**To: undercarriage design. Subject: kick-off, rubber-tracked undercarriage for hire machines**

A plant-hire firm builds drill rigs and access platforms for its own fleet. It needs a pair of rubber-tracked side frames with hydraulic drive, to which it welds its own cross members. Hirers drive hard, turn on the spot and clean little, so a machine off hire costs more than a spare part. We expect 80 pairs a year, at a middle price.

**Load and size**
- The host puts 87 kN on the pair. The complete machine weighs 12 t.
- At most 4.2 m long, 1.65 m wide and 0.9 m high.
- Average ground pressure on soft soil: at most 55 kPa between the outermost ground wheels.

**Driving**
- Top speed at least 7 km/h.
- Climb 25 degrees, and park there with the oil shut off.
- Turn on the spot at a ground friction of 0.5.
- A 75 mm stone under one track may lift the frame above it by 45 mm at most.
- The track must not jump at full pull in either direction. A stone caught inside it must not break anything.

**Connections, fixed by the host**
- Tracks 1,000 mm apart, centre to centre.
- A flat, weldable area on each inner side, near mid-length, at least 800 mm long and 140 mm high.
- Oil for each side: 350 bar and 135 L/min. Threads to ISO 228: two G3/4, one G1/2 case drain, and two G1/4 for second speed and brake.

**Use and upkeep**
- Mud, silt, standing water and pressure washing.
- Ground wheels run a hire season without attention.
- One person can tension a track on site. The depot can change tracks and wearing parts without cutting or welding.

The designer's answer:

**What twelve tonnes ask of each track**

Each side carries 59 kN. For strength I let one ground wheel take all of it, as on a kerb.

On a 25 degree slope the machine needs 118 kN × sin 25° = 50 kN, plus about 9 kN of rolling resistance. Turning on the spot is harder. With 2.58 m between the end wheels, the ground resists with 0.5 × 118 × 2.58 / 4 = 38 kN m. At 1.0 m gauge that is 38 kN per track, or 43 kN with rolling resistance.

A 500 mm track gives 118 kN / (2 × 0.5 × 2.58 m²) = 46 kPa. A 450 mm track would give 51 kPa, which leaves little for an overloaded hire machine. I take 500 × 84 mm with 96 links.

**Letting the wheels follow the ground**

Fixed rollers are cheaper, but a 75 mm stone then lifts the frame by 75 mm. I hang the wheels in pairs, four bogies a side. One wheel rises 75 mm, the bogie tilts 12 degrees, and its pivot rises about 34 mm. Stops allow 15 degrees each way.

With 59 kN on one wheel at the stop, the load acts 210 mm from the pivot and the stop 96 mm from it: 59 × 210 / 96 = 129 kN. Two 45 mm bars between the bogie plates, one for each direction, take this against round seats in the lugs.

The 50 mm pivot pin turns in two bronze bushes, each 40 mm long, between wiper seals. It has a grease nipple.

**A backbone that is also a housing**

A box welded from four plates would suit any depth, but needs long seams and straightening. A 250 × 200 × 10 hollow section in S355 comes straight and has room inside for the tensioner. If the frame hangs between its end bogies, the moment is 59 kN × 2.205 m / 4 = 32.5 kN m. That gives about 70 MPa where a 50 mm drain hole weakens the floor. Five such drains let silt out.

The section is not machined inside. Everything in it allows for 2 mm of variation and for the rolled corners.

**Drive, and how its pull reaches the beam**

I buy the travel drive complete: a 63 cm³ two-speed motor, a 52.3:1 planetary gearbox and a spring brake. At 85% efficiency it gives 10.0 kN m at 225 bar and 15.6 kN m at 350 bar. One turn of the 20-tooth sprocket moves the track 1.68 m, so the pull is 37 kN rated and 58 kN peak. The slope needs 30 kN a side. The turn needs 43 kN, so it is short-term duty. In second speed 4,200 rpm takes 132 L/min and gives 8.1 km/h.

The sprocket lies in the plane between the hub's two taper bearings, so the track's pull does not tilt the hub. The 40 mm drive plate, however, stands 98 mm inboard of the pull. Alone, at its 208 mm high root, it would see 58 kN × 98 mm / 55,500 mm³ = 102 MPa, and about 280 MPa at full recoil. That is too much beside a weld whose load comes and goes. Gussets flange the plate in line with the beam's roof and floor, two ribs carry it 160 mm into the beam, and two braces lead to the inboard wall. The stress left in the stiffened joint, at full recoil too, must be worked out before release.

**An idler that yields to stones but not to the drive**

In reverse the pull runs round the idler. The lower run rises at 33 degrees, so the idler is pushed back with 58 × (1 + cos 33°) = 107 kN. A softer spring would let the track go slack at full pull. The recoil spring has 42 mm wire, 16 coils and a rate of 910 N/mm. Fitted 125 mm short, it holds 114 kN. After 50 mm of recoil it reaches 159 kN.

For tension, a screw would seize in mud. I use an 80 mm ram filled by a grease gun through a hatch in the beam's side. Full recoil puts 320 bar in it. The ram butts on the fork with play, so the slide alone guides the idler.

The slide runs on twelve acetal strips over picked shims, because the bore varies. The strip groups are 640 mm apart and the idler is far ahead of them, so a cross force appears 2.7 times over as load on the strips. With the adjuster let back, nipples feed grease to the four strips that the track's pull loads; whether the recoil then moves freely stays open.

The spring bears on a 50 mm bulkhead. No welder can reach it inside the beam, so two 30 mm posts pin it through roof and floor and are welded from outside.

**Wheels that live in mud**

Grease and lip seals would be cheaper, but grit cuts the lips. Road wheels and idlers run in oil behind metal face seals, on paired taper roller bearings. The collars' rims run inside the wheel as labyrinths. Twin rims straddle the track's horns, and the road wheel's neck passes 16 mm from the horns' tips.

The idler's two bearings are rated at 236 kN static each. Since the lower run slopes, full recoil loads them with 159 / cos 16.5° = 166 kN. That leaves a factor of 472 / 166 = 2.8, before slide friction.

**Holding up the upper run**

A 172 mm carrier roller above the beam would put a hump of more than 60 mm in the upper run. I hang pairs of wheels beside the beam, on a shaft 25 mm above its roof. The track then lies within 3 mm of the level of the idler's top. The load is small, so ball bearings and a lip seal do.

**Making eighty pairs**

- Plates are laser cut and the thickest flame cut. Neither needs tooling.
- Road wheel halves come to 2,560 a year, enough for forging dies. They need draft and a dish open to one side.
- Idler halves come to 320 a year. They are sand cast in steel, with cored windows.
- Wheel halves are welded over a centring ring, and the bearing seats are ground afterwards, because welding moves them.
- Pins, axles and rods are turned. Running seats are ground.
- The beam is too long for our mill. Its holes are drilled in a jig, and the drive and bogie brackets are machined before they go on.

**Hoses**

Five hoses leave the motor guard through a rubber-lined window, pass an acetal clamp and loop to a union plate on the inboard wall. The loops hold 5 to 6% of slack, because pressure shortens a hose by up to 4%. The main loops reach 9 mm past the track's inner edge, so the host must keep clear of them.

**Assembly and service**

1. Pin the bulkhead, weld ribs, end plate and brackets to the beam, and paint.
2. Build the wheels, fill them with oil and bolt them between the bogie plates. Lift each bogie to its boss and push the pin in. Fit the carrier rollers.
3. Compress the spring in a press and run its nut on. Slide fork and spring pack in from the front, then fit the idler.
4. Bolt on drive, hoses and sprocket.
5. Draw the idler back 85 mm, work the track on and pump grease.

Strips are renewed by hand with the fork hung from a hoist and drawn out. Road wheels, idlers and sprocket unbolt.

**Check against the brief**

- Host load 87 kN: met for strength in the beam, with about 73 MPa at 12.4 t and at most three times that, 220 MPa, at a drain's edge, against 355 MPa yield. Fatigue at the drains is still to be worked out. The lugs' welds under the stop load are to be tested.
- Machine mass 12 t: missed. I allowed 3,150 kg for the pair, but the pieces add up to an estimated 3,550 kg. With the full host load the machine weighs about 12.4 t. I see no cheap way to take 400 kg out of the pair: may the machine weigh 12.4 t, or can the host be 4 kN lighter?
- Length 3.82 m with the idler fully out, width 1.50 m, height 0.79 m, against 4.2, 1.65 and 0.9 m: met.
- Ground pressure: met, 47 kPa at 12.4 t against 55 kPa. On a hard floor the end wheels lift and the pressure is higher.
- Speed: met by calculation, 8.1 km/h, or 7.4 km/h if a tenth of the full 135 L/min leaks past, against 7 km/h.
- Climbing: met, 61 kN needed at 12.4 t against 75 kN rated.
- Parking on the slope: to be tested. The brake must hold about 130 N m at each motor.
- Turning: met, about 44 kN per track at 12.4 t against 58 kN peak.
- 75 mm stone: met where the bogie tilts freely, 34 mm of lift against 45 mm. At the end bogies the track's pull can resist the tilt, so they are to be tested.
- No jumping: in reverse 114 kN against 107 kN, only 6% in hand, so each spring's load at its fitted 870 mm must be measured. Forward, the pull does not reach the idler, but the slack upper run must stay in the teeth. Both directions are to be tested.
- Caught stone: to be tested. Slide friction may raise the idler's load to 171 kN greased and 196 kN dry, so the strips must be greased.
- Welding area: met in size, 928 × 160 mm between the carrier wheels against 800 × 140 mm. Plastic strips lie behind its front end, so the heat there is to be tested.
- Track spacing, oil supply and threads: met, with 1,000 mm, 132 of the 135 L/min at 350 bar, and two G3/4, one G1/2 and two G1/4 a side.
- Mud, washing and a season without attention for the wheels: to be tested.
- Tensioning by one person: met, with a grease gun.
- Track change: to be tested. The idler gives about 150 mm of slack, and I estimate that the horns need 125 mm.
- Wearing parts without cutting or welding: met for wheels, sprocket, strips and bushes; missed for the stop seats, which in the model are still part of the welded lugs. Before release they must become separate pieces bolted to the lugs, with a fastening worked out for the stop load at 12.4 t, 61 × 210 / 96 = 133 kN.
- Price: not costed.

One risk remains. The adjuster has no outward stop. The ram sits 145 mm deep in its barrel and the slide 870 mm deep in the beam, so without a track a grease gun can push the ram out, but the grease then escapes with 870 − 145 = 725 mm of the slide still inside. Pulled further, the fork comes out and could hurt people at the depot, so the service manual has it hung from a hoist before it is drawn. That does not close the risk: before release the fork needs a removable stop that catches it inside the beam, which isn't in the model yet.

design.py (build123d, millimetres) builds the pieces and their assembly, and ends with product, the parts list, where each made piece names the folder of its shop programs. Its other words: bodies: what moves as one, the first standing still; joins: how the copies of a body hold; joints: a tree, each at 0 in the pose drawn; stops: copies that meet at the end of a range; couples: gears, screws, belts and cables; springs: their two ends; cables: drawn only; order: each copy with the way it comes from, and how far; show: about six seconds of the product at work; stands: false if it is held, hung or bolted down; mounted: what a wall, door or bench holds; part_of: the larger machine; carries: the load of its use; yearly: how many are made in a year; spec: the ratings, loads, sizes and flows of such a product; drives: what moves each axis; tools: tool points with their payload. Part 1 of 4:

FILE: design.py
"""Rubber-tracked undercarriage: two mirrored side frames with pivoting bogies and hydraulic hub drives.

X runs from the sprocket's axis to the idler. Round pieces have their own z as their axis. Across a side frame,
sizes are measured from the middle of its track and count outboard.
"""

import math
from types import SimpleNamespace

from build123d import *


# Layout
GAUGE = 1000
CENTRES = 3200  # sprocket to idler
FIRST_PIVOT, BOGIE_PITCH = 460, 735
BOGIE_TILT = 5.5  # the track's pull lifts the end wheels
BOGIE_SWING = 15  # each way from level
AXLE_HALF, AXLE_DROP = 174, 164  # a road axle from its pivot
PIVOT_DROP = 55  # a pivot under the beam
SPROCKET_DROP = 35  # under the beam's middle
FIRST_CARRIER, CARRIER_PITCH = 1070, 1100
LEAD = 1  # lead-in chamfer
DRILL_POINT = 140

# Track
TRACK_W, TRACK_LINKS = 500, 96
CARCASS_T, CARCASS_EDGE_T, CARCASS_FLAT = 36, 27, 350
BAR_H, BAR_BASE, BAR_TOP, BAR_SHOULDER, BAR_HOLLOW = 30, 72, 28, 12, 3  # tread bars, with hollow flanks
HORN_H, HORN_BASE, HORN_TOP = 46, 52, 24
HORN_INSIDE, HORN_OUTSIDE, HORN_LEAN_IN, HORN_LEAN_OUT = 38, 104, 6, 10
# The steel cores: the bar between the horns lies on the sprocket's root, and a tooth drives it at the foot of its flank, next to the cords.
# Their wings reach out under the carriers' treads
CORE_H, CORE_BASE, CORE_FLANK, CORE_R = 26, 62, 37, 9
WINDOW_L, WINDOW_W = (29, 40), (36, 20)  # mud slots between the cores, inside and at the tread; the teeth's tips stay clear of their rubber
CORD = 30  # steel cords under the wheel path
KNEE_R = 500  # the bend into each ramp
TRACK_GIVE, DENT_PLAY = 2, 0.1  # the wheels dent the rubber

# Beam and its plates
BEAM_X, BEAM_L, BEAM_W, BEAM_H, BEAM_R = 320, 2490, 250, 200, 20
BEAM_WALL = 10  # stock section: what goes inside allows for 2 on width and height, inside corners up to R20, and the seam in the middle of the roof
DRAIN_D, DRAINS = 50, (830, 1000, 1440, 1690, 2300)  # in the floor between the bogies: water and silt run out, and a lance reaches the spring
WEEP_D, WEEP_X, WEEP_OUT = 20, 339, 50  # it drains the closed end; the guard shell and each lug web have such a hole at their lowest point
END_PLATE_T, END_PLATE_H, END_PLATE_LIP = 20, 220, 6
GUSSET_T, GUSSET_L, GUSSET_NOSE = 10, 120, 15
BRACE_T, BRACE_L, BRACE_Z = 10, 160, 83  # inboard, they lead the sprocket's pull into the beam's corners
# Two ribs carry the drive plate on into the beam's roof and floor. They are welded from its open end, and then in the end plate's slots
RIB_T, RIB_L, RIB_H, RIB_NOSE, RIB_OUT, RIB_PLAY = 20, 160, 70, 10, -90, (0.5, 4)
ROOT_GUSSET_L, ROOT_GUSSET_KNEE, ROOT_GUSSET_R = 85, (42, -25), 60  # they flange the drive plate in line with roof and floor, and pass the sprocket's teeth
SADDLE_T, SADDLE_L, SADDLE_LOW = 8, 374, -88
SADDLE_TAIL, SADDLE_KNEE, SADDLE_TOE = 50, -25, -72
SADDLE_NOTCH_L, SADDLE_NOTCH_W = 70, 80  # in its top, at the mouth
SILL_T, SILL_H = 25, 15  # under the mouth, against the last lugs: it closes the saddle to a collar
WELD_SLOTS = [((-259, 8), (-214, 52)), ((-204, -27), (-159, 20)), ((-145, -52), (-106, -12))]  # from the beam's mouth
WELD_SLOT_R, WELD_SLOT_TIP = 14, 5
HATCH_X, HATCH_L, HATCH_H, HATCH_T, HATCH_SCREWS = 2334, 180, 96, 3, 152
VALVE_OPENING = 44  # behind the hatch
TYPE_PLATE_X, TYPE_PLATE_RISE, TYPE_PLATE_L, TYPE_PLATE_H, TYPE_PLATE_T = 425, 52, 90, 56, 1
BULKHEAD_T, BULKHEAD_HOLE, BULKHEAD_PLAY = 50, 72, 2  # the spring's abutment, flame cut
BULKHEAD_W, BULKHEAD_H, BULKHEAD_CORNER = 220, 174, 20  # it stands on the floor, clear of walls, corners and roof
POST_D, POST_SPAN, POST_PLAY = 30, 140, 0.3  # two posts pin it to the beam's roof and floor; they are welded from outside and ground flush

# Drive bracket and motor guard
DRIVE_SEAT, DRIVE_PLATE_T, GUARD_R, GUARD_ROOT = -80, 40, 190, 208
DRIVE_SEAT_D, DRIVE_SEAT_DEPTH = 296, 2  # faced for the drive's flange once the bracket is welded
GUARD_FACE, GUARD_T, RIM_T, RIM_W = -222, 8, 10, 36
GUARD_COVER_T, GUARD_COVER_INSET = 4, 12
GUARD_SCREW_R, GUARD_SCREW_ANGLE, GUARD_SCREW_X, GUARD_SCREW_SPAN = 166, 117, 280, 160
# Bulkhead unions, ISO 228 threads: major diameter, pitch, hexagon, bore, hose
UNIONS = {"G3/4": (26.44, 1.814, 32, 16, 28), "G1/2": (20.96, 1.814, 27, 12, 20), "G1/4": (13.16, 1.337, 19, 6, 13)}
# Hose ends: the swivel nut's length, the ferrule's diameter and length
HOSE_ENDS = {"G3/4": (23, 36, 43), "G1/2": (20, 27, 34), "G1/4": (16, 19, 26)}
# Lines A and B, case drain, second speed, brake: size, across, up
PORTS = [("G3/4", -186, 32), ("G3/4", -186, -32), ("G1/2", -150, 0), ("G1/4", -150, 42), ("G1/4", -150, -42)]
UNION_HEX, UNION_NOSE, UNION_TAIL, HOSE_GRIP, HOSE_NECK = 10, 18, 36, 12, 4
UNION_X, UNION_DROP, UNION_PLATE_OUT, UNION_PLATE_H, UNION_PLATE_T = 1015, 25, -215, 120, 15  # on the beam's inboard wall
HOSE_WINDOW_OUT, HOSE_WINDOW_W, HOSE_WINDOW_H, HOSE_WINDOW_R, HOSE_WINDOW_DROP = -170, 72, 112, 15, 16  # in the end plate
LINER_T, LINER_PROUD = 4, 3  # rubber, over the window's cut edge
# A split clamp on the inboard wall holds the hoses in one row, in the order of PORTS, and lets them creep lengthwise
CLAMP_X, CLAMP_ROW, CLAMP_PLAY, CLAMP_L, CLAMP_W, CLAMP_T = 500, (29, -29, 0, 55, -55), 1, 160, 25, 20
CLAMP_SCREW_L, CLAMP_SCREW_SPAN, CLAMP_WASHER = 60, 142, (16, 8.4, 1.6)
MAIN_LOOP, SMALL_LOOP = (740, -245), (720, -235)  # the crowns of the hoses' loops: 5 to 6% of slack, where pressure shortens a hose by 4% at most

# Bogie
PLATE_IN, PLATE_T, PLATE_TOP_R, PLATE_END_R, PLATE_SIDE_R, PLATE_BELLY_R = 128, 20, 46, 36, 330, 850
LUG_IN, LUG_T, LUG_TOP, LUG_FOOT, LUG_LOW, LUG_R = 85, 25, 230, 80, 52, 10
TONGUE_R, TONGUE_WRAP = 5, 50  # the lug's tongue hangs between the stop bars and has a seat for each
WEB_T, WEB_R, WEB_INSET, WEB_GAP = 6, 10, 6, 2
STOP_D, STOP_REACH, STOP_ANGLE, STOP_POCKET, STOP_PLAY = 45, 96, 40, 12, 0.3  # two stop bars, each so far from the pivot and from plumb
PIN_D, PIN_PLAY, PIN_NECK = 50, 0.1, 36
END_BOLT, END_BOLT_L, END_THREAD, END_WASHER_D, END_WASHER_T = 16, 35, 32, 70, 8  # on the inboard end of each pivot pin, and on each ram
BOSS_D, BOSS_BORE, BOSS_HALF = 76, 52, 124.4
BUSH_D, BUSH_L, WIPER_D, WIPER_L = 55, 40, 60, 7
THRUST_T = 3
FLAG_T, FLAG_D, FLAG_TAB, FLAG_REACH, FLAG_SCREW = 8, 62, 32, 46, 10
GREASE_WAY, GREASE_CROSS, GREASE_AT = 9, 5, 60  # the cross hole opens between the bushes

# Road wheel and idler
WHEEL_D, WHEEL_FACE, WHEEL_RIM_T, WHEEL_WEB = 228, 115, 11, 82
RIM_INSIDE, RIM_BEVEL, WEB_ROOT = 55, 5, 49
NAVE_FACE, NAVE_NECK_L, NAVE_BORE, WELD_BEVEL = 112, 42, 80, 6
FORGE_DRAFT, CAST_DRAFT = 7, 2
IDLER_D, IDLER_FACE, IDLER_RIM_T, IDLER_WEB, IDLER_BLEND = 416, 112, 22, 78, 20
IDLER_HOLES, IDLER_HOLE_D, IDLER_HOLE_R, IDLER_PHASE = 4, 66, 122, 23
# The two naves. Taper roller bearing: bore, outside, width, cone, cup. Shim: a pack, picked for 0.05 to 0.15 of end float; DIN 988 in a road wheel, cut from hardened strip in an idler.
# Metal face seal of type DF, for square bores
ROAD_NAVE = SimpleNamespace(d=126, neck=100, bearing=(50, 90, 24.75, 23, 19), seat_floor=70, abutment=80, shim=(50.2, 62, 1),  # 32210; the neck runs 16 over the horns
                            axle=60, axle_fillet=0, spigot=40, seal_bore=102, seal_ring=(76, 98, 84, 3, 9), collar=114, sleeve=66)
IDLER_NAVE = SimpleNamespace(d=146, neck=116, bearing=(60, 110, 38, 38, 29), seat_floor=57, abutment=96, shim=(63, 69, 1),  # 33212, each with a static rating of 236 kN; shoulder and shim stay inside its cage
                             axle=69, axle_fillet=1.5, spigot=45, seal_bore=122, seal_ring=(96, 118, 104, 3, 9), collar=134, sleeve=76)
AXLE_END, CAGE_ROOM = 146, 10
SEAT_GRIP, SHAFT_GRIP = 0.03, 0.015  # N7 bores and k5 shafts
CENTRING_D, CENTRING_BORE, CENTRING_L, CENTRING_PLAY = 84, 76, 20, 0.25  # a ring that keeps the halves in line while they are welded
WHEEL_SEAL_PLANE, WHEEL_SEAL_HALF, WHEEL_SEAL_RUBBER = 107, 11, 4
WHEEL_PLUG, WHEEL_PLUG_Z = (10, 1, 8, 0, 0, 5), 22  # DIN 906, in each half's neck: filler and drain lie opposite
LABYRINTH = 1  # a collar's rim runs inside the nave with that gap
AXLE_BOLT, AXLE_BOLT_L, AXLE_THREAD, AXLE_WASHER_D, AXLE_WASHER_T = 24, 45, 44, 72, 8

# Carrier rollers
CARRIER_D, CARRIER_IN, CARRIER_TREAD, CARRIER_DISH, CARRIER_BOSS, CARRIER_FACE = 172, 130, 168, 176, 100, 195
TUBE_D, TUBE_HALF, TUBE_SEAT, TUBE_PLAY, TUBE_SCREW, TUBE_SCREW_Y = 66, 128, 25, 0.2, 12, 95  # its ends shield the wheels' seals
WAIST_TOP, WAIST_L = 22, 130  # the tube's top is cut down, to leave 16 under the horns
STUB_D, STUB_SHOULDER, STUB_END = 35, 140, 176
CARRIER_BEARING, CARRIER_GRIP, STUB_PLAY = (25, 52, 15), 0.015, 0.01  # 6205 with C3 clearance: the turning ring in a K7 bore, the standing one slips on a g6 seat
SPACER_D, SPACER_PLAY = 33, 0.2  # between the inner rings, as thick as the circlip between the outer ones
CARRIER_CLIP, STUB_CLIP = (55, 2, 6.7, 4.7), (23.9, 1.2, 4.4, 3)  # DIN 472 52 x 2, DIN 471 25 x 1.2
CARRIER_SEAL = (35, 52, 7)
CAP_L, CAP_BOSS, CAP_BOSS_L, CAP_RECESS, CAP_RECESS_L, CAP_GRIP = 16, 36, 7, 45, 7, 0.08
CAP_PLUG = (10, 1, 8, 14, 3, 5)  # DIN 908: thread, pitch, length, collar, its height, key

# Fork and tensioner
FORK_X, ARM_H, ARM_T, ARM_NOSE, ARM_R = 2900, 160, 20, 50, 15
CROSS_T, CROSS_H, CROSS_HOLE = 40, 180, 50  # it carries the ram's push across to the arms, and stands proud of the slide for an 8 fillet weld all round
SLIDE_L, SLIDE_T, SLIDE_LEAD, SLIDE_PLAY = 960, 10, 5, 1  # a welded box
SLIDE_HOLES, SLIDE_HOLE_D, SLIDE_HOLE_PITCH = 3, 100, 140  # they lighten and drain it
# At each end of the slide six plastic strips run in the beam: two above, two below and one on each side. Each lies in a welded keeper, stuck in with grease,
# on a shim of 0 to 3 that is picked to the beam's bore as measured. With the fork drawn out they are renewed by hand
STRIP_X, STRIP_SPAN, STRIP_L, STRIP_W, STRIP_T, STRIP_R, STRIP_SHIM = (2030, 2670), 162, 140, 30, 8, 5, 1.5
KEEPER_L, KEEPER_W, KEEPER_T, KEEPER_PLAY = 164, 46, 6, 0.5
NIPPLE_ROOF_X, NIPPLE_FLOOR_X, NIPPLE_SPAN = 2000, 2540, 150  # with the adjuster let back, they feed the four strips that the track's pull loads
SCRAPER_T, SCRAPER_SQUEEZE, SCRAPER_R, SCRAPER_TONGUE = 10, 1, 13, (40, 8)  # a rubber ring ahead of the strips, its tongues in slots of the slide
ADJUST_IN, ADJUST_OUT, RECOIL = 85, 45, 50  # drawn back, the idler gives the slack that lifts the horns over it
RAM_D, RAM_PLAY, RAM_LEAD = 80, 0.15, 6
RAM_SPIGOT, RAM_FLOAT = 48, 1  # it butts on the cross plate with play, so that the slide alone guides the idler
RAM_SEAL, RAM_SEAL_BACK, RAM_SEAL_PLAY, RAM_SEAL_FLARE, RAM_WIPER = (80, 95, 10), 15, 0.25, 0.9, (80, 90, 7)  # both in the barrel's mouth
BARREL_D, BARREL_L, BARREL_FLOOR, CHAMBER_D, CHAMBER_FLOOR = 110, 320, 90, 50, 62
GREASE_BAR = 320  # in the barrel at full recoil; 225 at the spring's preload
VALVE, VALVE_AT, VALVE_SEAT = (16, 1.5, 16, 27, 30), 74, 52  # thread, pitch, its length, hexagon, its length
BARREL_DOWEL, BARREL_DOWEL_L, BARREL_DOWEL_R = 10, 24, 40  # keeps the valve toward the hatch
SPRING_D, SPRING_WIRE, SPRING_COILS, SPRING_FREE, SPRING_L = 170, 42, 16, 995, 870  # 114 kN as fitted, more than the drive's pull puts on the idler, and 159 kN at full recoil
SEAT_T, SEAT_BOSS, SEAT_BOSS_L, SEAT_SPIGOT_L, SEAT_PLAY = 30, 84, 10, 15, 0.5  # reaction washer; its boss and the pilot at the far end centre the spring
SEAT_D, BLOCK_T = 164, 25  # the reaction washer and the spring block are round, and stay 8 clear of roof and floor
PUSH_L = 400  # push rod, from the spring block through the slide to the barrel
GUIDE_T, GUIDE_PLAY, GUIDE_CORNER = 15, (4, 2), 10  # a plate behind the barrel rides in the slide: it carries the spring pack and keeps it from turning
ROD_D, ROD_TAIL, TOMMY_D = 60, 42, 16  # tie rod: its nut keeps the preload, and its shoulder ends the recoil
ROD_THREAD, ROD_PITCH, ROD_THREAD_L, ROD_RELIEF, ROD_RELIEF_L, ROD_NUT = 36, 3, 38, 31.6, 6, (55, 31)  # at both ends

# Sprocket
TEETH, SPROCKET_TIP, SPROCKET_ROOT, SPROCKET_T = 20, 484, 426, 25
TOOTH_TIP, TOOTH_BASE, TOOTH_FLANK_R, TOOTH_ROOT_R, TOOTH_TIP_R = 13, 25.5, 55, 6, 2  # the flank's arc lies inside the path on which a loaded core rolls in
SPROCKET_DISH, SPROCKET_DISH_DEPTH, SPROCKET_DISH_R = 400, 2, 1  # its outer face, inside the rim
SPROCKET_PATH = 480  # the track's wheel path round it
SPROCKET_PLAY = 0.3  # on the hub's pilot

# Travel drive, bought whole: outside
HUB_PILOT, HUB_PILOT_TOP, HUB_FLANGE, HUB_FLANGE_T, HUB_PCD, HUB_SCREWS, HUB_SCREW = 280, 24, 362, 30, 330, 16, 16
CASE_D, HUB_FACE, RING_FACE, COVER_FLANGE_T, COVER_TOP = 265, 54, 174, 10, 198
CASE_PCD, CASE_SCREWS, CASE_SCREW, CASE_SCREW_L, CASE_THREAD_L = 240, 10, 10, 150, 24
COVER_CROWN, COVER_BADGE, COVER_BADGE_H, LOBE_D, LOBE_R, LOBE_ANGLES = 206, 85, 2, 42, 100, (72, 180, 288)
COVER_PAD_X, COVER_PAD_L, COVER_PAD_W, COVER_PAD_H = 67, 34, 64, 1
COVER_PLUG = (16, 1.5, 12, 21, 3, 8)
SPINDLE_PILOT, SPINDLE_PILOT_L, SPINDLE_FLANGE, SPINDLE_PCD, SPINDLE_BOLTS, SPINDLE_BOLT, SPINDLE_BOLT_L = 230, 20, 288, 260, 16, 16, 65

# Travel drive: bearings, seals and gears
CASE_SPIGOT, HUB_SPIGOT_L, COVER_SPIGOT_L, COVER_ROOM = 220, 6, 5, 198
COVER_RING, HUB_RING, MOTOR_RING = (216, 2), (219, 2), (101.5, 2)  # O-rings
CASE_DOWEL, CASE_DOWEL_L, CASE_DOWELS = 12, 30, 5
SHIM_D, SHIM_T, SHIM_SEAT = 40, 3, 2  # it sets the input sun's end float
MAIN_GRIP, MAIN_PLAY, CASE_PLAY, SPINDLE_PLAY = 0.04, 0.02, 0.15, 0.2  # cups, cones, case spigots, spindle's pilot
MAIN_BEARING, MAIN_RIB, MAIN_RIB_D, HUB_ROOM = (140, 190, 32, 32, 25), 4, 178, 196  # 32928
SEAL_PLANE, SEAL_GAP, SEAL_BORE, SEAL_DEPTH, SEAL_RAMP, SEAL_SQUEEZE = -51, 2, 224, 12, 10, 2  # metal face seal, its torics on ramps behind retaining lips
SEAL_RING = (192, 216, 204, 3, 11)  # bore, lapped face, neck, face's thickness, length
SKIRT_D, SKIRT_L = 302, 10  # the hub overlaps the spindle's flange as a labyrinth
SPINDLE_NECK, SPINDLE_NECK_TOP, SPINDLE_SHOULDER, SPINDLE_END = 186, -44, 160, 50
MOTOR_WELL, MOTOR_SEAT, MOTOR_SOCKET_END = 180, -75, -12
NUT_THREAD, NUT_PITCH, NUT_D, NUT_T, NUT_PEG, NUT_PEGS, NUT_LOCK, NUT_LOCK_L, NUT_LOCK_R = 135, 2, 174, 13, 8, 4, 8, 12, 77
MODULE, RING, MESH_GAP = 2.5, 84, 0.1  # gear teeth and splines are drawn as their pitch circles
# Three stages, from the motor on: the sun's teeth, planets, their width, their pins, the carrier's inner and outer cheek
STAGES = [(28, 4, 10, 20, 5, 4), (28, 4, 20, 30, 8, 4), (36, 5, 50, 30, 10, 7)]
DISC_D, TIP_ROOM, PLANET_FLOAT, NEEDLE_D, NEEDLE_PLAY = 194, 8, 0.5, 5, 0.06
GEAR_WASHER, WASHER_PILOT, WASHER_PILOT_H = (130, 104, 1), 103.8, 0.7  # a thrust washer outboard of each carrier, on a low pilot
FIXED_SPLINE, FIXED_SPLINE_L, SUN_BORE = 85, 55, 27  # the last carrier is splined into the spindle
INPUT_D, INPUT_END, END_FLOAT = 25, -42, 0.3

# Travel drive: the motor in its spindle
MOTOR_PILOT, MOTOR_BOLTS, MOTOR_BOLT, MOTOR_BOLT_L, MOTOR_FLANGE_T, MOTOR_EAR = 102, 146, 12, 30, 14, 28
MOTOR_THREAD_L = 20  # tapped, for the screws of flange and valve block
MOTOR_NOSE, MOTOR_D, MOTOR_BODY, MOTOR_HEAD, MOTOR_PORTS, MOTOR_WALL, MOTOR_SHAFT = 58, 124, 90, 43, 72, 8, 36
ROTOR_D, ROTOR_L, PISTONS, PISTON_D, PISTON_PCD, SWASH_LOW, VALVE_PLATE_T = 98, 42, 9, 20, 70, 2, 4
SWASH, SWASH_FAST, SWASH_BALL, SWASH_BALLS = 17.5, 9, 8, 80  # the swash plate rocks on two balls to half the displacement
SPEED_PISTON_D, SPEED_PISTON_L, SPEED_PISTON_R = 16, 12, 34
HEAD_SCREW, HEAD_SCREW_L, HEAD_SCREW_ANGLE, HEAD_BOSS_L, PLATE_PEG, PLATE_PEG_R, PLATE_PEG_L = 10, 60, 60, 30, 5, 45, 3
BRAKE_D, BRAKE_Z, BRAKE_T, BRAKE_DISCS, BRAKE_PISTON_T, BRAKE_SPRING_D, BRAKE_SPRING_T, BRAKE_SPRING_H = 84, 8, 2.5, 3, 15, 83.5, 4, 6
DISPLACEMENT, PRESSURE, WORKING_PRESSURE, MOTOR_RPM, EFFICIENCY = 63, 350, 225, 4200, 0.85  # cm3, bar, bar
GROSS_KG, OWN_KG = 12400, 3550  # with the host's full 87 kN

PITCHES = {8: 1.25, 10: 1.5, 12: 1.75, 16: 2, 24: 3}
CLEAR = {8: 9, 10: 11, 12: 13.5, 16: 17.5, 36: 37}
ON_BASE, HANGING = (Align.CENTER, Align.CENTER, Align.MIN), (Align.CENTER, Align.CENTER, Align.MAX)


def tan(degrees):
    return math.tan(math.radians(degrees))


def polar(radius, degrees):
    return radius * math.cos(math.radians(degrees)), radius * math.sin(math.radians(degrees))


def turned(x, y, degrees):
    c, s = polar(1, degrees)
    return x * c - y * s, x * s + y * c


# Places that follow from the sizes
PIVOT_Z = CARCASS_T + BAR_H - TRACK_GIVE + WHEEL_D / 2 - turned(AXLE_HALF, -AXLE_DROP, -BOGIE_TILT)[1]
BEAM_Z = PIVOT_Z + PIVOT_DROP + BEAM_H / 2
SPROCKET_Z = BEAM_Z - SPROCKET_DROP
CARRIER_Z = BEAM_Z + BEAM_H / 2 + TUBE_SEAT
BEAM_END, END_PLATE_X = BEAM_X + BEAM_L, BEAM_X - END_PLATE_T
PIVOTS = [(FIRST_PIVOT + k * BOGIE_PITCH, tilt) for k, tilt in enumerate((BOGIE_TILT, 0, 0, -BOGIE_TILT))]
WHEELS = [(x + dx, PIVOT_Z + dz) for x, tilt in PIVOTS for dx, dz in (turned(s * AXLE_HALF, -AXLE_DROP, -tilt) for s in (-1, 1))]
CARRIERS = [FIRST_CARRIER, FIRST_CARRIER + CARRIER_PITCH]
PLATE_OUT = PLATE_IN + PLATE_T
STOP_BARS = [polar(STOP_REACH, s * STOP_ANGLE - 90) for s in (-1, 1)]
STOP_HALF = PLATE_IN + STOP_POCKET - 0.5
for nave in (ROAD_NAVE, IDLER_NAVE):
    nave.seat, nave.journal, nave.recess = nave.bearing[1] - SEAT_GRIP, nave.bearing[0] + SHAFT_GRIP, nave.collar + 2 * LABYRINTH
    nave.cone_back = nave.seat_floor + nave.bearing[2]
    nave.shoulder = nave.cone_back - nave.bearing[3]
    nave.shim_shoulder = nave.shoulder - nave.shim[2]
NAVE_SEAL_FLOOR, COLLAR_FLOOR = WHEEL_SEAL_PLANE - WHEEL_SEAL_HALF, WHEEL_SEAL_PLANE + WHEEL_SEAL_HALF
NAVE_RECESS_FLOOR, COLLAR_RIM = WHEEL_SEAL_PLANE - LABYRINTH, WHEEL_SEAL_PLANE + LABYRINTH
STUB_CLIP_Z = STUB_SHOULDER + 2 * CARRIER_BEARING[2] + CARRIER_CLIP[1]
CARRIER_CLIP_Z = STUB_SHOULDER + CARRIER_BEARING[2]
BORE_W, BORE_H = BEAM_W - 2 * BEAM_WALL, BEAM_H - 2 * BEAM_WALL
SLIDE_W, SLIDE_H = (bore - 2 * (STRIP_T + STRIP_SHIM) - SLIDE_PLAY for bore in (BORE_W, BORE_H))
SCRAPER_X = STRIP_X[1] + KEEPER_L / 2
NIPPLES = [(x, s * NIPPLE_SPAN / 2, up * BEAM_H / 2) for x, up in ((NIPPLE_ROOF_X, 1), (NIPPLE_FLOOR_X, -1)) for s in (-1, 1)]
CLAMP_OUT = -BEAM_W / 2 - CLAMP_W
BARREL_X = HATCH_X - VALVE_AT
RAM_L = FORK_X - BARREL_X - BARREL_FLOOR - ADJUST_IN
PUSH_X = BARREL_X - GUIDE_T - PUSH_L
BLOCK_X = PUSH_X - BLOCK_T
SPRING_X = BLOCK_X - SPRING_L
BULKHEAD_X = SPRING_X - SEAT_T - BULKHEAD_T
POSTS = [(BULKHEAD_X + BULKHEAD_T / 2, s * POST_SPAN / 2) for s in (-1, 1)]
ROD_L = SPRING_L - 2 * SEAT_BOSS_L - RECOIL
ROD_TAIL_L, ROD_STUB_L, PUSH_STUB_L = RECOIL + SEAT_BOSS_L + SEAT_T + SEAT_SPIGOT_L, SEAT_BOSS_L + BLOCK_T + ROD_THREAD_L, GUIDE_T + ROD_THREAD_L
ROD_SOCKET_L = ROD_THREAD_L + 2 * ROD_PITCH
DRIVE_PLATE_FACE = DRIVE_SEAT + DRIVE_SEAT_DEPTH
DRIVE_PLATE_BACK = DRIVE_PLATE_FACE - DRIVE_PLATE_T
SPINDLE_BACK, SPINDLE_FRONT = DRIVE_SEAT - SPINDLE_PILOT_L, SEAL_PLANE - SEAL_GAP / 2
HUB_BACK, HUB_SEAT = SEAL_PLANE + SEAL_GAP / 2, -SPROCKET_T / 2
MAIN_SPAN = MAIN_RIB + MAIN_BEARING[2]
COVER_FACE, COVER_CEILING = RING_FACE + COVER_FLANGE_T, RING_FACE + END_FLOAT
COVER_RING_Z, HUB_RING_Z, MOTOR_RING_Z = RING_FACE - COVER_SPIGOT_L / 2 + 0.7, HUB_FACE + HUB_SPIGOT_L / 2 + 0.2, MOTOR_SEAT + 6
SUNS, PLANETS, PLANET_W, PLANET_PIN, INNER_CHEEK, OUTER_CHEEK = zip(*STAGES)
PLANET_TEETH, ORBITS = [(RING - sun) // 2 for sun in SUNS], [MODULE * (RING + sun) / 4 for sun in SUNS]
STAGE_H = [inner + width + 2 * PLANET_FLOAT + outer for inner, width, outer in zip(INNER_CHEEK, PLANET_W, OUTER_CHEEK)]
STAGE_FLOOR = [SPINDLE_END + sum(height + GEAR_WASHER[2] for height in STAGE_H[stage + 1:]) for stage in range(len(STAGES))]
PLANET_Z = [floor + inner + PLANET_FLOAT for floor, inner in zip(STAGE_FLOOR, INNER_CHEEK)]
SUN_TURNS = [1 - math.prod(1 + RING / sun for sun in SUNS[stage:]) for stage in range(len(STAGES) + 1)]  # to one of the hub; each carrier turns with the next sun
RATIO = -SUN_TURNS[0]
CASE_PHASE = 180 / CASE_SCREWS
HEAD_SCREWS = [polar(MOTOR_D / 2, base + s * HEAD_SCREW_ANGLE) for base in (0, 180) for s in (1, -1)]
GUARD_SCREWS = [polar(GUARD_SCREW_R, s * GUARD_SCREW_ANGLE) for s in (1, -1)] + [(GUARD_SCREW_X, SPROCKET_DROP + s * GUARD_SCREW_SPAN / 2) for s in (1, -1)]


# Sketches and cutters that several pieces share
def half_section(*corners):
    """Half the section of a round piece, from corners (diameter, z), (diameter, z, chamfer) or (diameter, z, 0, radius)."""
    with BuildSketch(Plane.XZ) as section:
        with BuildLine():
            Polyline(*[(d / 2, z) for d, z, *_ in corners], close=True)
        make_face()
        for d, z, *edge in corners:
            if edge:
                corner = section.vertices().sort_by_distance((d / 2, z, 0))[0]
                chamfer(corner, edge[0]) if edge[0] else fillet(corner, edge[1])
    return section.sketch


def mirrored(corners):
    return [(d, -z, *edge) for d, z, *edge in reversed(corners)]


def headings(circles):
    """The direction, in degrees, in which a band leaves each circle for the next."""
    pairs = zip(circles, circles[1:] + circles[:1])
    return [math.degrees(math.atan2(b[1] - a[1], b[0] - a[0]) - math.asin(max(-1, min(1, (b[2] - a[2]) / math.dist(a[:2], b[:2]))))) for a, b in pairs]


def touch(circle, heading):
    dx, dy = polar(circle[2], heading - 90)
    return circle[0] + dx, circle[1] + dy


def band(circles):
    """The outline of a band laid anticlockwise round circles (x, y, radius); a negative radius is a hollow, 0 a corner."""
    ways = headings(circles)
    with BuildLine() as line:
        start = touch(circles[-1], ways[-1])
        for circle, before, after in zip(circles, ways[-1:] + ways, ways):
            if math.dist(start, touch(circle, before)) > 0.01:
                start = tuple(Line(start, touch(circle, before)) @ 1)[:2]
            if circle[2]:
                sweep_angle = (after - before) % 360 - 360 * (circle[2] < 0)
                ThreePointArc(start, touch(circle, before + sweep_angle / 2), touch(circle, after))
                start = touch(circle, after)
    return Wire(line.edges())


def hollow(a, b, radius):
    """The hollow of that radius between two circles of a band."""
    reach, span = radius + a[2], math.dist(a[:2], b[:2])
    lean = math.acos((reach**2 + span**2 - (radius + b[2]) ** 2) / (2 * reach * span))
    dx, dy = polar(reach, math.degrees(math.atan2(b[1] - a[1], b[0] - a[0]) - lean))
    return a[0] + dx, a[1] + dy, -radius


def drilled(d, depth):
    """A blind hole with its drill's point, down from z = 0."""
    with BuildPart() as hole:
        revolve(half_section((0, 0), (d, 0), (d, -depth), (0, -depth - d / 2 / tan(DRILL_POINT / 2))), Axis.Z)
    return hole.part


def tapped(d, depth, pitch=None):
    """A blind tapped hole, drilled three pitches deeper than its thread."""
    pitch = pitch or PITCHES[d]
    with BuildPart() as hole:
        Cylinder(d / 2, depth, align=HANGING)
        add(drilled(tap_drill(d, pitch), depth + 3 * pitch))
    return hole.part


def tap_drill(d, pitch):
    return round((d - pitch) * 20) / 20


def guard_circles(inset=0):
    """The outline of the drive bracket, about the sprocket's axis."""
    return [(0, 0, GUARD_R - inset), *[(END_PLATE_X - inset, SPROCKET_DROP + s * (GUARD_ROOT / 2 - inset), 0) for s in (-1, 1)]]


def rounded_guard(inset, radius):
    corner = guard_circles(inset + radius)
    return [(0, 0, GUARD_R - inset), *[(x, y, radius) for x, y, _ in corner[1:]]]


# Frame
def make_beam():
    """The right beam: -y is outboard."""
    with BuildPart() as beam:
        with BuildSketch(Plane.YZ):
            RectangleRounded(BEAM_W, BEAM_H, BEAM_R)
            RectangleRounded(BORE_W, BORE_H, BEAM_R - BEAM_WALL, mode=Mode.SUBTRACT)
        extrude(amount=BEAM_L)
        with BuildSketch(Plane.XZ.offset(BEAM_W / 2)):
            with Locations((HATCH_X - BEAM_X, 0)):
                Circle(VALVE_OPENING / 2)
                with GridLocations(HATCH_SCREWS, 0, 2, 1):
                    Circle(8 / 2)
        extrude(amount=-BEAM_WALL, mode=Mode.SUBTRACT)
        with BuildSketch(Plane.XZ.offset(-BEAM_W / 2)):
            with Locations((CLAMP_X - BEAM_X, 0)):
                with GridLocations(0, CLAMP_SCREW_SPAN, 1, 2):
                    Circle(8 / 2)
        extrude(amount=BEAM_WALL, mode=Mode.SUBTRACT)
        with BuildSketch(Plane.XY.offset(-BEAM_H / 2)):
            with Locations([(x - BEAM_X, 0) for x in DRAINS]):
                Circle(DRAIN_D / 2)
            with Locations((WEEP_X - BEAM_X, -WEEP_OUT)):
                Circle(WEEP_D / 2)
        extrude(amount=BEAM_WALL, mode=Mode.SUBTRACT)
        with Locations([(x - BEAM_X, y, z) for x, y, z in NIPPLES]):
            Cylinder(10 / 2, 2 * BEAM_WALL, mode=Mode.SUBTRACT)  # DIN 71412 nipples
        with Locations([(x - BEAM_X, y, BEAM_H / 2) for x, y in POSTS]):
            Hole((POST_D + POST_PLAY) / 2)
    return beam.part


def make_left_beam():
    right = make_beam()
    with BuildPart() as beam:
        mirror(right, Plane.XZ)
    return beam.part


def make_root_rib():
    """About the beam's axis, from its rear end; it stands on the floor, and its tab reaches through the end plate."""
    floor = -BORE_H / 2
    tab, top = floor + RIB_H, floor + RIB_H + RIB_NOSE
    with BuildPart() as rib:
        with BuildSketch():
            Polygon((-END_PLATE_T, floor), (RIB_L, floor), (RIB_L, floor + RIB_NOSE), (RIB_NOSE, top), (0, top), (0, tab), (-END_PLATE_T, tab), align=None)
        extrude(amount=RIB_T / 2, both=True)
    return rib.part


def make_end_plate():
    with BuildPart() as plate:
        with BuildSketch():
            with Locations((GUARD_FACE, 0)):
                RectangleRounded(BEAM_W / 2 + END_PLATE_LIP - GUARD_FACE, END_PLATE_H, END_PLATE_LIP, align=(Align.MIN, Align.CENTER))
            with Locations((HOSE_WINDOW_OUT, -HOSE_WINDOW_DROP)):
                RectangleRounded(HOSE_WINDOW_W, HOSE_WINDOW_H, HOSE_WINDOW_R, mode=Mode.SUBTRACT)
            with Locations((RIB_OUT, 0)):
                with GridLocations(0, BORE_H - RIB_H, 1, 2):
                    Rectangle(RIB_T + RIB_PLAY[0], RIB_H + RIB_PLAY[1], mode=Mode.SUBTRACT)
        extrude(amount=END_PLATE_T)
    return plate.part


def make_window_liner():
    with BuildPart() as liner:
        with BuildSketch():
            RectangleRounded(HOSE_WINDOW_W, HOSE_WINDOW_H, HOSE_WINDOW_R)
            RectangleRounded(HOSE_WINDOW_W - 2 * LINER_T, HOSE_WINDOW_H - 2 * LINER_T, HOSE_WINDOW_R - LINER_T, mode=Mode.SUBTRACT)
        extrude(amount=END_PLATE_T / 2 + LINER_PROUD, both=True)
    return liner.part


def make_hose_clamp():
    """One half; the hoses lie on x = 0."""
    with BuildPart() as clamp:
        with BuildSketch():
            Rectangle(CLAMP_W, CLAMP_L, align=(Align.MIN, Align.CENTER))
            for (size, _, _), row in zip(PORTS, CLAMP_ROW):
                with Locations((0, row)):
                    Circle((UNIONS[size][4] + CLAMP_PLAY) / 2, mode=Mode.SUBTRACT)
        extrude(amount=CLAMP_T / 2, both=True)
        with BuildSketch(Plane.YZ):
            with GridLocations(CLAMP_SCREW_SPAN, 0, 2, 1):
                Circle(CLEAR[8] / 2)
        extrude(amount=CLAMP_W, mode=Mode.SUBTRACT)
    return clamp.part


def make_union_plate():
    with BuildPart() as plate:
        with BuildSketch() as outline:
            with Locations((UNION_PLATE_OUT, 0)):
                Rectangle(-UNION_PLATE_OUT - BEAM_W / 2, UNION_PLATE_H, align=(Align.MIN, Align.CENTER))
            fillet(outline.vertices().group_by(Axis.X)[0], UNION_PLATE_T)
        extrude(amount=UNION_PLATE_T)
        for size, across, up in PORTS:
            with Locations((across, up, UNION_PLATE_T)):
                Hole(UNIONS[size][0] / 2)
    return plate.part


def make_gusset():
    half = BEAM_W / 2 - BEAM_R
    with BuildPart() as gusset:
        with BuildSketch():
            Polygon((0, -half), (GUSSET_NOSE, -half), (GUSSET_L, half - GUSSET_NOSE), (GUSSET_L, half), (0, half), align=None)
        extrude(amount=GUSSET_T / 2, both=True)
    return gusset.part


def make_root_gusset():
    """From the end plate's rear face; -y is outboard."""
    face, tip, (knee_x, knee_out) = -DRIVE_PLATE_FACE, BEAM_R - BEAM_W / 2, ROOT_GUSSET_KNEE
    with BuildPart() as gusset:
        with BuildSketch() as outline:
            Polygon((0, tip), (0, face), (-ROOT_GUSSET_L, face), (-ROOT_GUSSET_L, face - GUSSET_T), (-knee_x, -knee_out), (-GUSSET_NOSE, tip), align=None)
            fillet(outline.vertices().sort_by_distance((-knee_x, -knee_out, 0))[0], ROOT_GUSSET_R)
        extrude(amount=GUSSET_T / 2, both=True)
    return gusset.part


def make_brace():
    wall, edge = BEAM_W / 2, -GUARD_FACE
    with BuildPart() as brace:
        with BuildSketch():
            Polygon((0, wall), (BRACE_L, wall), (BRACE_L, wall + GUSSET_NOSE), (GUSSET_NOSE, edge), (0, edge), align=None)
        extrude(amount=BRACE_T / 2, both=True)
    return brace.part


def make_drive_plate():
    with BuildPart() as plate:
        with BuildSketch():
            make_face(band(guard_circles()).edges())
            with PolarLocations(SPINDLE_PCD / 2, SPINDLE_BOLTS):
                Circle(CLEAR[SPINDLE_BOLT] / 2, mode=Mode.SUBTRACT)
        extrude(amount=DRIVE_PLATE_T)
        with Locations((0, 0, DRIVE_PLATE_T)):
            Hole(DRIVE_SEAT_D / 2, DRIVE_SEAT_DEPTH)
        with Locations((0, 0, DRIVE_PLATE_T - DRIVE_SEAT_DEPTH)):
            CounterSinkHole(SPINDLE_PILOT / 2, SPINDLE_PILOT / 2 + LEAD, counter_sink_angle=90)
    return plate.part


def make_left_drive_plate():
    right = make_drive_plate()
    with BuildPart() as plate:
        mirror(right, Plane.XZ)
    return plate.part


def make_guard_shell():
    drum, low, high = guard_circles()
    out, _, back = headings([drum, low, high])
    width = DRIVE_PLATE_BACK - GUARD_FACE - RIM_T
    with BuildPart() as shell:
        with BuildSketch():
            with BuildLine():
                ends = []
                for inset in (0, GUARD_T):
                    ends.append([touch((*high[:2], -inset), back), touch((*low[:2], -inset), out)])
                    arc = ThreePointArc(*[touch((0, 0, GUARD_R - inset), way) for way in (back, 270, out)])
                    Line(ends[-1][0], arc @ 0)
                    Line(arc @ 1, ends[-1][1])
                for outer, inner in zip(*ends):
                    Line(outer, inner)
            make_face()
        extrude(amount=width)
        with BuildSketch(Plane.XZ):
            with Locations((0, width / 2)):
                Circle(WEEP_D / 2)
        extrude(amount=GUARD_R + GUARD_T, mode=Mode.SUBTRACT)
    return shell.part


def make_guard_rim():
    with BuildPart() as rim:
        with BuildSketch():
            make_face(band(guard_circles()).edges())
            make_face(band(rounded_guard(RIM_W, RIM_W)).edges(), mode=Mode.SUBTRACT)
            with Locations(GUARD_SCREWS):
                Circle(8 / 2, mode=Mode.SUBTRACT)
        extrude(amount=RIM_T)
    return rim.part


def make_guard_cover():
    with BuildPart() as cover:
        with BuildSketch():
            make_face(band(rounded_guard(GUARD_COVER_INSET, GUARD_COVER_INSET)).edges())
            with Locations(GUARD_SCREWS):
                Circle(CLEAR[8] / 2, mode=Mode.SUBTRACT)
        extrude(amount=GUARD_COVER_T)
    return cover.part


def saddle_side():
    """The saddle seen from the side, about the middle of the beam's mouth."""
    top = BEAM_H / 2 + SADDLE_T
    with BuildSketch() as side:
        Polygon((0, SADDLE_LOW), (0, top), (-SADDLE_L, top), (-SADDLE_L, SADDLE_KNEE), (-SADDLE_L - SADDLE_TAIL, SADDLE_TOE), (-SADDLE_L - SADDLE_TAIL, SADDLE_LOW), align=None)
        for foot, tip in WELD_SLOTS:
            make_face(band([(*foot, WELD_SLOT_R), (*tip, WELD_SLOT_TIP)]).edges(), mode=Mode.SUBTRACT)
    return side.sketch


def saddle_notch():
    """Seen from above, about the middle of the beam's mouth."""
    with BuildSketch() as notch:
        SlotOverall(2 * SADDLE_NOTCH_L, SADDLE_NOTCH_W)
    return notch.sketch


def make_saddle():
    with BuildPart() as saddle:
        with BuildSketch(Plane.YZ):
            RectangleRounded(BEAM_W + 2 * SADDLE_T, BEAM_H + 2 * SADDLE_T, BEAM_R + SADDLE_T)
            RectangleRounded(BEAM_W, BEAM_H, BEAM_R, mode=Mode.SUBTRACT)
            Rectangle(BEAM_W + 2 * SADDLE_T, BEAM_H, align=(Align.CENTER, Align.MAX))
            Rectangle(BEAM_W, BEAM_H, align=(Align.CENTER, Align.MAX), mode=Mode.SUBTRACT)
        extrude(amount=-SADDLE_L - SADDLE_TAIL)
        extrude(Plane.XZ * saddle_side(), BEAM_W, both=True, mode=Mode.INTERSECT)
        extrude(saddle_notch(), BEAM_H, mode=Mode.SUBTRACT)
    return saddle.part


def make_sill():
    """About the beam's axis: it cradles the floor and butts under the saddle's legs."""
    with BuildPart() as sill:
        with BuildSketch() as outline:
            with Locations((0, SADDLE_LOW)):
                Rectangle(BEAM_W + 2 * SADDLE_T, BEAM_H / 2 + SADDLE_LOW + SILL_H, align=(Align.CENTER, Align.MAX))
            fillet(outline.vertices().group_by(Axis.Y)[0], BEAM_R)
            RectangleRounded(BEAM_W, BEAM_H, BEAM_R, mode=Mode.SUBTRACT)
        extrude(amount=SILL_T)
    return sill.part


def make_hatch():
    with BuildPart() as hatch:
        with BuildSketch():
            SlotOverall(HATCH_L, HATCH_H)
            with GridLocations(HATCH_SCREWS, 0, 2, 1):
                Circle(CLEAR[8] / 2, mode=Mode.SUBTRACT)
        extrude(amount=HATCH_T)
    return hatch.part


def make_type_plate():
    with BuildPart() as plate:
        with BuildSketch():
            RectangleRounded(TYPE_PLATE_L, TYPE_PLATE_H, 5)
        extrude(amount=TYPE_PLATE_T)
    return plate.part


def make_bulkhead():
    with BuildPart() as bulkhead:
        with BuildSketch() as outline:
            with Locations((0, -BORE_H / 2)):
                Rectangle(BULKHEAD_W, BULKHEAD_H, align=(Align.CENTER, Align.MIN))
            chamfer(outline.vertices(), BULKHEAD_CORNER)
            Circle(BULKHEAD_HOLE / 2, mode=Mode.SUBTRACT)
        extrude(amount=BULKHEAD_T)
        with BuildSketch(Plane.XZ):
            with Locations([(y, BULKHEAD_T / 2) for _, y in POSTS]):
                Circle((POST_D + POST_PLAY) / 2)
        extrude(amount=BULKHEAD_H, both=True, mode=Mode.SUBTRACT)
    return bulkhead.part


def make_bulkhead_post():
    with BuildPart() as post:
        Cylinder(POST_D / 2, BEAM_H)
    return post.part


# Bogie
def lug_circles():
    """From the tongue's tip through a stop bar's seat and the foot up to the beam, and down the other side."""
    seat = turned(*STOP_BARS[1], -BOGIE_SWING)
    dx, dy = polar(STOP_D / 2 + TONGUE_R, TONGUE_WRAP)
    half = [(seat[0] - dx, seat[1] - dy, TONGUE_R), (*seat, -STOP_D / 2), (LUG_FOOT / 2, LUG_R - LUG_LOW, LUG_R), (LUG_TOP / 2, PIVOT_DROP, 0)]
    return half + [(-x, y, radius) for x, y, radius in reversed(half)]


def make_lug():
    with BuildPart() as lug:
        with BuildSketch():
            make_face(band(lug_circles()).edges())
            Circle(BOSS_D / 2 + 0.2, mode=Mode.SUBTRACT)
        extrude(amount=LUG_T)
    return lug.part


def web_sizes():
    """The lug web's slope, the centre of its right bend, and the length of its legs."""
    slope = headings(lug_circles())[2]
    outside = WEB_R + WEB_T
    x, y = LUG_FOOT / 2 - (outside + WEB_INSET - LUG_R) * tan(slope / 2), WEB_INSET - LUG_LOW + outside
    return slope, (x, y), (PIVOT_DROP - WEB_GAP - touch((x, y, WEB_R), slope)[1]) / polar(1, slope)[1]


def make_lug_web():
    slope, (x, y), leg = web_sizes()
    with BuildPart() as web:
        with BuildSketch():
            with BuildLine():
                sides = []
                for radius in (WEB_R, WEB_R + WEB_T):
                    bend = ThreePointArc(*[touch((x, y, radius), way) for way in (0, slope / 2, slope)])
                    sides.append((Line((0, y - radius), bend @ 0) @ 0, PolarLine(bend @ 1, leg, slope) @ 1))
                for inner, outer in zip(*sides):
                    Line(inner, outer)
            make_face()
            mirror(about=Plane.YZ)
        extrude(amount=LUG_IN, both=True)
        with BuildSketch(Plane.XZ):
            Circle(WEEP_D / 2)
        extrude(amount=LUG_LOW, mode=Mode.SUBTRACT)
    return web.part


def make_pivot_boss():
    wiper = BOSS_HALF - WIPER_L
    end = [(BOSS_BORE, wiper - BUSH_L), (BUSH_D, wiper - BUSH_L), (BUSH_D, wiper, 0.5), (WIPER_D, wiper), (WIPER_D, BOSS_HALF, 0.5), (BOSS_D, BOSS_HALF, LEAD)]
    with BuildPart() as boss:
        revolve(half_section(*end, *mirrored(end)), Axis.Z)
    return boss.part


def make_bogie_plate():
    top, left, right = (0, 0, PLATE_TOP_R), (-AXLE_HALF, -AXLE_DROP, PLATE_END_R), (AXLE_HALF, -AXLE_DROP, PLATE_END_R)
    with BuildPart() as plate:
        with BuildSketch():
            make_face(band([top, hollow(top, left, PLATE_SIDE_R), left, hollow(left, right, PLATE_BELLY_R), right, hollow(right, top, PLATE_SIDE_R)]).edges())
        extrude(amount=PLATE_T)
        with Locations((0, 0, PLATE_T)):
            Hole(PIN_D / 2)
            with Locations(left[:2], right[:2]):
                Hole(ROAD_NAVE.spigot / 2)
            with Locations(STOP_BARS):
                Hole((STOP_D + STOP_PLAY) / 2, STOP_POCKET)
        chamfer(plate.faces().sort_by(Axis.Z)[-1].inner_wires().edges(), LEAD)
        with Locations((0, -FLAG_REACH, PLATE_T)):
            Hole(FLAG_SCREW / 2)
    return plate.part


def make_stop_bar():
    with BuildPart() as bar:
        Cylinder(STOP_D / 2, 2 * STOP_HALF)
    return bar.part


def make_pivot_pin():
    d, head = PIN_D - PIN_PLAY, PLATE_OUT + FLAG_T
    with BuildPart() as pin:
        revolve(half_section((0, -PLATE_OUT), (d, -PLATE_OUT, 2 * LEAD), (d, PLATE_OUT), (PIN_NECK, PLATE_OUT), (PIN_NECK, head, 2 * LEAD), (0, head)), Axis.Z)
        with Locations((0, 0, head)):
            add(tapped(10, 8, 1), mode=Mode.SUBTRACT)  # DIN 71412 nipple
            add(drilled(GREASE_WAY, head - GREASE_AT + GREASE_CROSS), mode=Mode.SUBTRACT)
        with Locations(Rot(180, 0, 0) * Pos(0, 0, PLATE_OUT)):
            add(tapped(END_BOLT, END_THREAD), mode=Mode.SUBTRACT)
        with Locations(Plane.YZ.shift_origin((0, 0, GREASE_AT))):
            Cylinder(GREASE_CROSS / 2, PIN_D, mode=Mode.SUBTRACT)
    return pin.part

def make_pin_flag():
    eye, tab = (0, 0, FLAG_D / 2), (0, -FLAG_REACH, FLAG_TAB / 2)
    with BuildPart() as flag:
        with BuildSketch():
            make_face(band([eye, hollow(eye, tab, FLAG_T), tab, hollow(tab, eye, FLAG_T)]).edges())
            Circle(PIN_NECK / 2 + 0.2, mode=Mode.SUBTRACT)
            with Locations(tab[:2]):
                Circle(CLEAR[FLAG_SCREW] / 2, mode=Mode.SUBTRACT)
        extrude(amount=FLAG_T)
    return flag.part


def make_washer(outside, bore, thickness):
    with BuildPart() as washer:
        with BuildSketch():
            Circle(outside / 2)
            Circle(bore / 2, mode=Mode.SUBTRACT)
        extrude(amount=thickness)
    return washer.part


def make_thrust_washer():
    return make_washer(BOSS_D, PIN_D + 0.5, THRUST_T)


def make_end_washer():
    return make_washer(END_WASHER_D, CLEAR[END_BOLT], END_WASHER_T)


# Road wheel and idler
def nave_bore(nave):
    """From the outer face of a wheel's or idler's nave through the seats of its seal, bearing and centring ring to the weld."""
    ring, behind = CENTRING_L / 2 + 0.5, nave.seat_floor - CAGE_ROOM
    seal = [(nave.recess, NAVE_FACE), (nave.recess, NAVE_RECESS_FLOOR), (nave.seal_bore, NAVE_RECESS_FLOOR, LEAD), (nave.seal_bore, NAVE_SEAL_FLOOR)]
    step = [(nave.abutment, behind), (NAVE_BORE, behind)] if nave.abutment > NAVE_BORE else []
    return [*seal, (nave.seat, NAVE_SEAL_FLOOR, LEAD), (nave.seat, nave.seat_floor), (nave.abutment, nave.seat_floor), *step, (NAVE_BORE, ring), (CENTRING_D, ring), (CENTRING_D, 0, 0.5),
            (nave.neck, 0, WELD_BEVEL), (nave.neck, NAVE_NECK_L, 0, 2)]


def plug_hole(nave):
    with BuildPart() as hole:
        with BuildSketch(Plane.ZX):
            with Locations((WHEEL_PLUG_Z, 0)):
                Circle(WHEEL_PLUG[0] / 2)
        extrude(amount=nave.neck / 2 + 1)
    return hole.part


def dish(nave, outside, face, rim, web, draft, blend=8):
    """The unmachined hollow between rim and nave."""
    mouth = outside - 2 * rim
    return [(mouth, face), (mouth - 2 * (face - web) * tan(draft), web, 0, blend), (nave.d + 2 * (NAVE_FACE - web) * tan(draft), web, 0, 8), (nave.d, NAVE_FACE)]


def web_back(nave):
    """From the nave's neck out along the web's inner face."""
    return [(nave.neck + 7, NAVE_NECK_L), (nave.neck + 10, WEB_ROOT, 0, 8)]


def make_wheel_half():
    rim = [(WHEEL_D - 2 * RIM_BEVEL, RIM_INSIDE), (WHEEL_D, RIM_INSIDE + RIM_BEVEL), (WHEEL_D, WHEEL_FACE, 2 * LEAD)]
    with BuildPart() as half:
        revolve(half_section(*nave_bore(ROAD_NAVE), *web_back(ROAD_NAVE), *rim, *dish(ROAD_NAVE, WHEEL_D, WHEEL_FACE, WHEEL_RIM_T, WHEEL_WEB, FORGE_DRAFT)), Axis.Z)
        add(plug_hole(ROAD_NAVE), mode=Mode.SUBTRACT)
    return half.part


def idler_holes():
    """The four cored windows, which open toward the outer face."""
    with BuildPart() as holes:
        with Locations((0, 0, WEB_ROOT)):
            with PolarLocations(IDLER_HOLE_R, IDLER_HOLES):
                Cone(IDLER_HOLE_D / 2 - (IDLER_WEB - WEB_ROOT) * tan(CAST_DRAFT), IDLER_HOLE_D / 2 + 10 * tan(CAST_DRAFT), IDLER_WEB - WEB_ROOT + 10, align=ON_BASE)
    return holes.part


def make_idler_half():
    rim = [(IDLER_D - 2 * RIM_BEVEL, RIM_INSIDE), (IDLER_D, RIM_INSIDE + RIM_BEVEL), (IDLER_D, IDLER_FACE, 2 * LEAD)]
    with BuildPart() as half:
        revolve(half_section(*nave_bore(IDLER_NAVE), *web_back(IDLER_NAVE), *rim, *dish(IDLER_NAVE, IDLER_D, IDLER_FACE, IDLER_RIM_T, IDLER_WEB, CAST_DRAFT, IDLER_BLEND)), Axis.Z)
        add([idler_holes(), plug_hole(IDLER_NAVE)], mode=Mode.SUBTRACT)
    return half.part


def make_centring_ring():
    end = [(CENTRING_BORE, CENTRING_L / 2), (CENTRING_D - CENTRING_PLAY, CENTRING_L / 2, LEAD)]
    with BuildPart() as ring:
        revolve(half_section(*end, *mirrored(end)), Axis.Z)
    return ring.part


def axle_section(nave, stock=0):
    """stock: what is left on the bearings' seats for grinding."""
    journal, spigot, step, corner = nave.journal + 2 * stock, nave.spigot - 0.05, PLATE_IN - 1, (0, nave.axle_fillet) if nave.axle_fillet else ()
    near, far = ([(nave.axle, z), (journal, z, *corner), (journal, step, LEAD + stock), (spigot, step), (spigot, AXLE_END, LEAD), (0, AXLE_END)] for z in (nave.shim_shoulder, nave.shoulder))
    return half_section(*near, *mirrored(far))


def make_axle(nave=ROAD_NAVE):
    with BuildPart() as axle:
        revolve(axle_section(nave), Axis.Z)
        with Locations(Pos(0, 0, AXLE_END), Rot(180, 0, 0) * Pos(0, 0, AXLE_END)):
            add(tapped(AXLE_BOLT, AXLE_THREAD), mode=Mode.SUBTRACT)
    return axle.part


def make_idler_axle():
    return make_axle(IDLER_NAVE)


def make_axle_shim(nave):
    bore, outside, thickness = nave.shim
    return make_washer(outside, bore, thickness)


def make_idler_shim():
    return make_axle_shim(IDLER_NAVE)


def make_axle_washer():
    return make_washer(AXLE_WASHER_D, AXLE_BOLT + 1, AXLE_WASHER_T)


def make_collar(nave=ROAD_NAVE):
    """Its sleeve bears on the cone, and its rim holds the standing half of the face seal."""
    bore = nave.bearing[0] - SEAT_GRIP  # pressed on, so that no oil passes
    with BuildPart() as collar:
        revolve(half_section((bore, nave.cone_back, 0.5), (nave.sleeve, nave.cone_back, LEAD), (nave.sleeve, COLLAR_FLOOR), (nave.seal_bore, COLLAR_FLOOR), (nave.seal_bore, COLLAR_RIM, LEAD),
                             (nave.collar, COLLAR_RIM, 0.5), (nave.collar, PLATE_IN, 3 * LEAD), (bore, PLATE_IN)), Axis.Z)
    return collar.part


def make_idler_collar():
    return make_collar(IDLER_NAVE)


# Carrier rollers
def make_carrier_tube():
    end = [(STUB_D + TUBE_PLAY, TUBE_HALF, LEAD), (TUBE_D, TUBE_HALF, LEAD)]
    with BuildPart() as tube:
        revolve(half_section(*end, *mirrored(end)), Axis.Z)
        with Locations((0, -TUBE_SEAT, 0)):
            Box(TUBE_D, TUBE_D, 2 * TUBE_HALF, align=(Align.CENTER, Align.MAX, Align.CENTER), mode=Mode.SUBTRACT)
        with Locations((0, WAIST_TOP, 0)):
            Box(TUBE_D, TUBE_D, WAIST_L, align=(Align.CENTER, Align.MIN, Align.CENTER), mode=Mode.SUBTRACT)
        with BuildSketch(Plane.ZX):
            with GridLocations(2 * TUBE_SCREW_Y, 0, 2, 1):
                Circle(TUBE_SCREW / 2)
        extrude(amount=TUBE_D, mode=Mode.SUBTRACT)
    return tube.part


def make_carrier_shaft():
    seat, groove = CARRIER_BEARING[0] - STUB_PLAY, STUB_CLIP_Z + STUB_CLIP[1] + 0.1
    end = [(STUB_D, STUB_SHOULDER, LEAD), (seat, STUB_SHOULDER), (seat, STUB_CLIP_Z), (STUB_CLIP[0], STUB_CLIP_Z), (STUB_CLIP[0], groove), (seat, groove), (seat, STUB_END, 0.5), (0, STUB_END)]
    with BuildPart() as shaft:
        revolve(half_section(*end, *mirrored(end)), Axis.Z)
    return shaft.part


def make_bearing_spacer():
    return make_washer(SPACER_D, CARRIER_BEARING[0] + SPACER_PLAY, CARRIER_CLIP[1])


def make_carrier_wheel():
    seat, top = CARRIER_BEARING[1] - CARRIER_GRIP, CARRIER_CLIP_Z + CARRIER_CLIP[1] + 0.15
    groove = [(seat, CARRIER_CLIP_Z), (CARRIER_CLIP[0], CARRIER_CLIP_Z), (CARRIER_CLIP[0], top), (seat, top)]
    with BuildPart() as wheel:
        revolve(half_section((CARRIER_D, CARRIER_IN, 3 * LEAD), (seat, CARRIER_IN, 0.5), *groove, (seat, CARRIER_FACE, LEAD), (CARRIER_BOSS, CARRIER_FACE, 0, 6),
                             (CARRIER_BOSS, CARRIER_DISH, 0, 3), (CARRIER_D, CARRIER_TREAD, 0, 6)), Axis.Z)
    return wheel.part


def ring_groove(land, ring, z):
    """The groove of an O-ring that seals outward, squeezed by a fifth."""
    floor, half = ring[0] + 0.4 * ring[1], 0.7 * ring[1]
    return [(land, z - half), (floor, z - half), (floor, z + half), (land, z + half)]


def bore_groove(land, ring, z):
    """The groove of an O-ring that seals inward, squeezed by a fifth; from its upper edge down."""
    floor, half = land + 1.6 * ring[1], 0.7 * ring[1]
    return [(land, z + half), (floor, z + half), (floor, z - half), (land, z - half)]


def make_carrier_cap():
    d, top = CARRIER_BEARING[1] + CAP_GRIP, CAP_L + CAP_BOSS_L
    with BuildPart() as cap:
        revolve(half_section((CAP_PLUG[0], CAP_RECESS_L), (CAP_RECESS, CAP_RECESS_L), (CAP_RECESS, 0), (d, 0, LEAD), (d, CAP_L),
                             (CAP_BOSS, CAP_L), (CAP_BOSS, top, LEAD), (CAP_PLUG[0], top)), Axis.Z)
    return cap.part


# Fork and tensioner
def make_fork_arm():
    with BuildPart() as arm:
        with BuildSketch() as outline:
            with Locations((ARM_NOSE, 0)):
                Rectangle(CENTRES + ARM_NOSE - FORK_X, ARM_H, align=(Align.MAX, Align.CENTER))
            fillet(outline.vertices().group_by(Axis.X)[-1], ARM_R)
            with Locations((ARM_NOSE, 0)):  # the track presses the axle into the slot
                SlotCenterToCenter(2 * ARM_NOSE, IDLER_NAVE.spigot + 0.4, mode=Mode.SUBTRACT)
            chamfer(outline.vertices().group_by(Axis.X)[-1].sort_by(lambda v: abs(v.Y))[:2], 3 * LEAD)
        extrude(amount=ARM_T)
    return arm.part


def make_cross_plate():
    with BuildPart() as plate:
        with BuildSketch():
            Rectangle(2 * PLATE_IN, CROSS_H)
            Circle(CROSS_HOLE / 2, mode=Mode.SUBTRACT)
        extrude(amount=CROSS_T)
    return plate.part
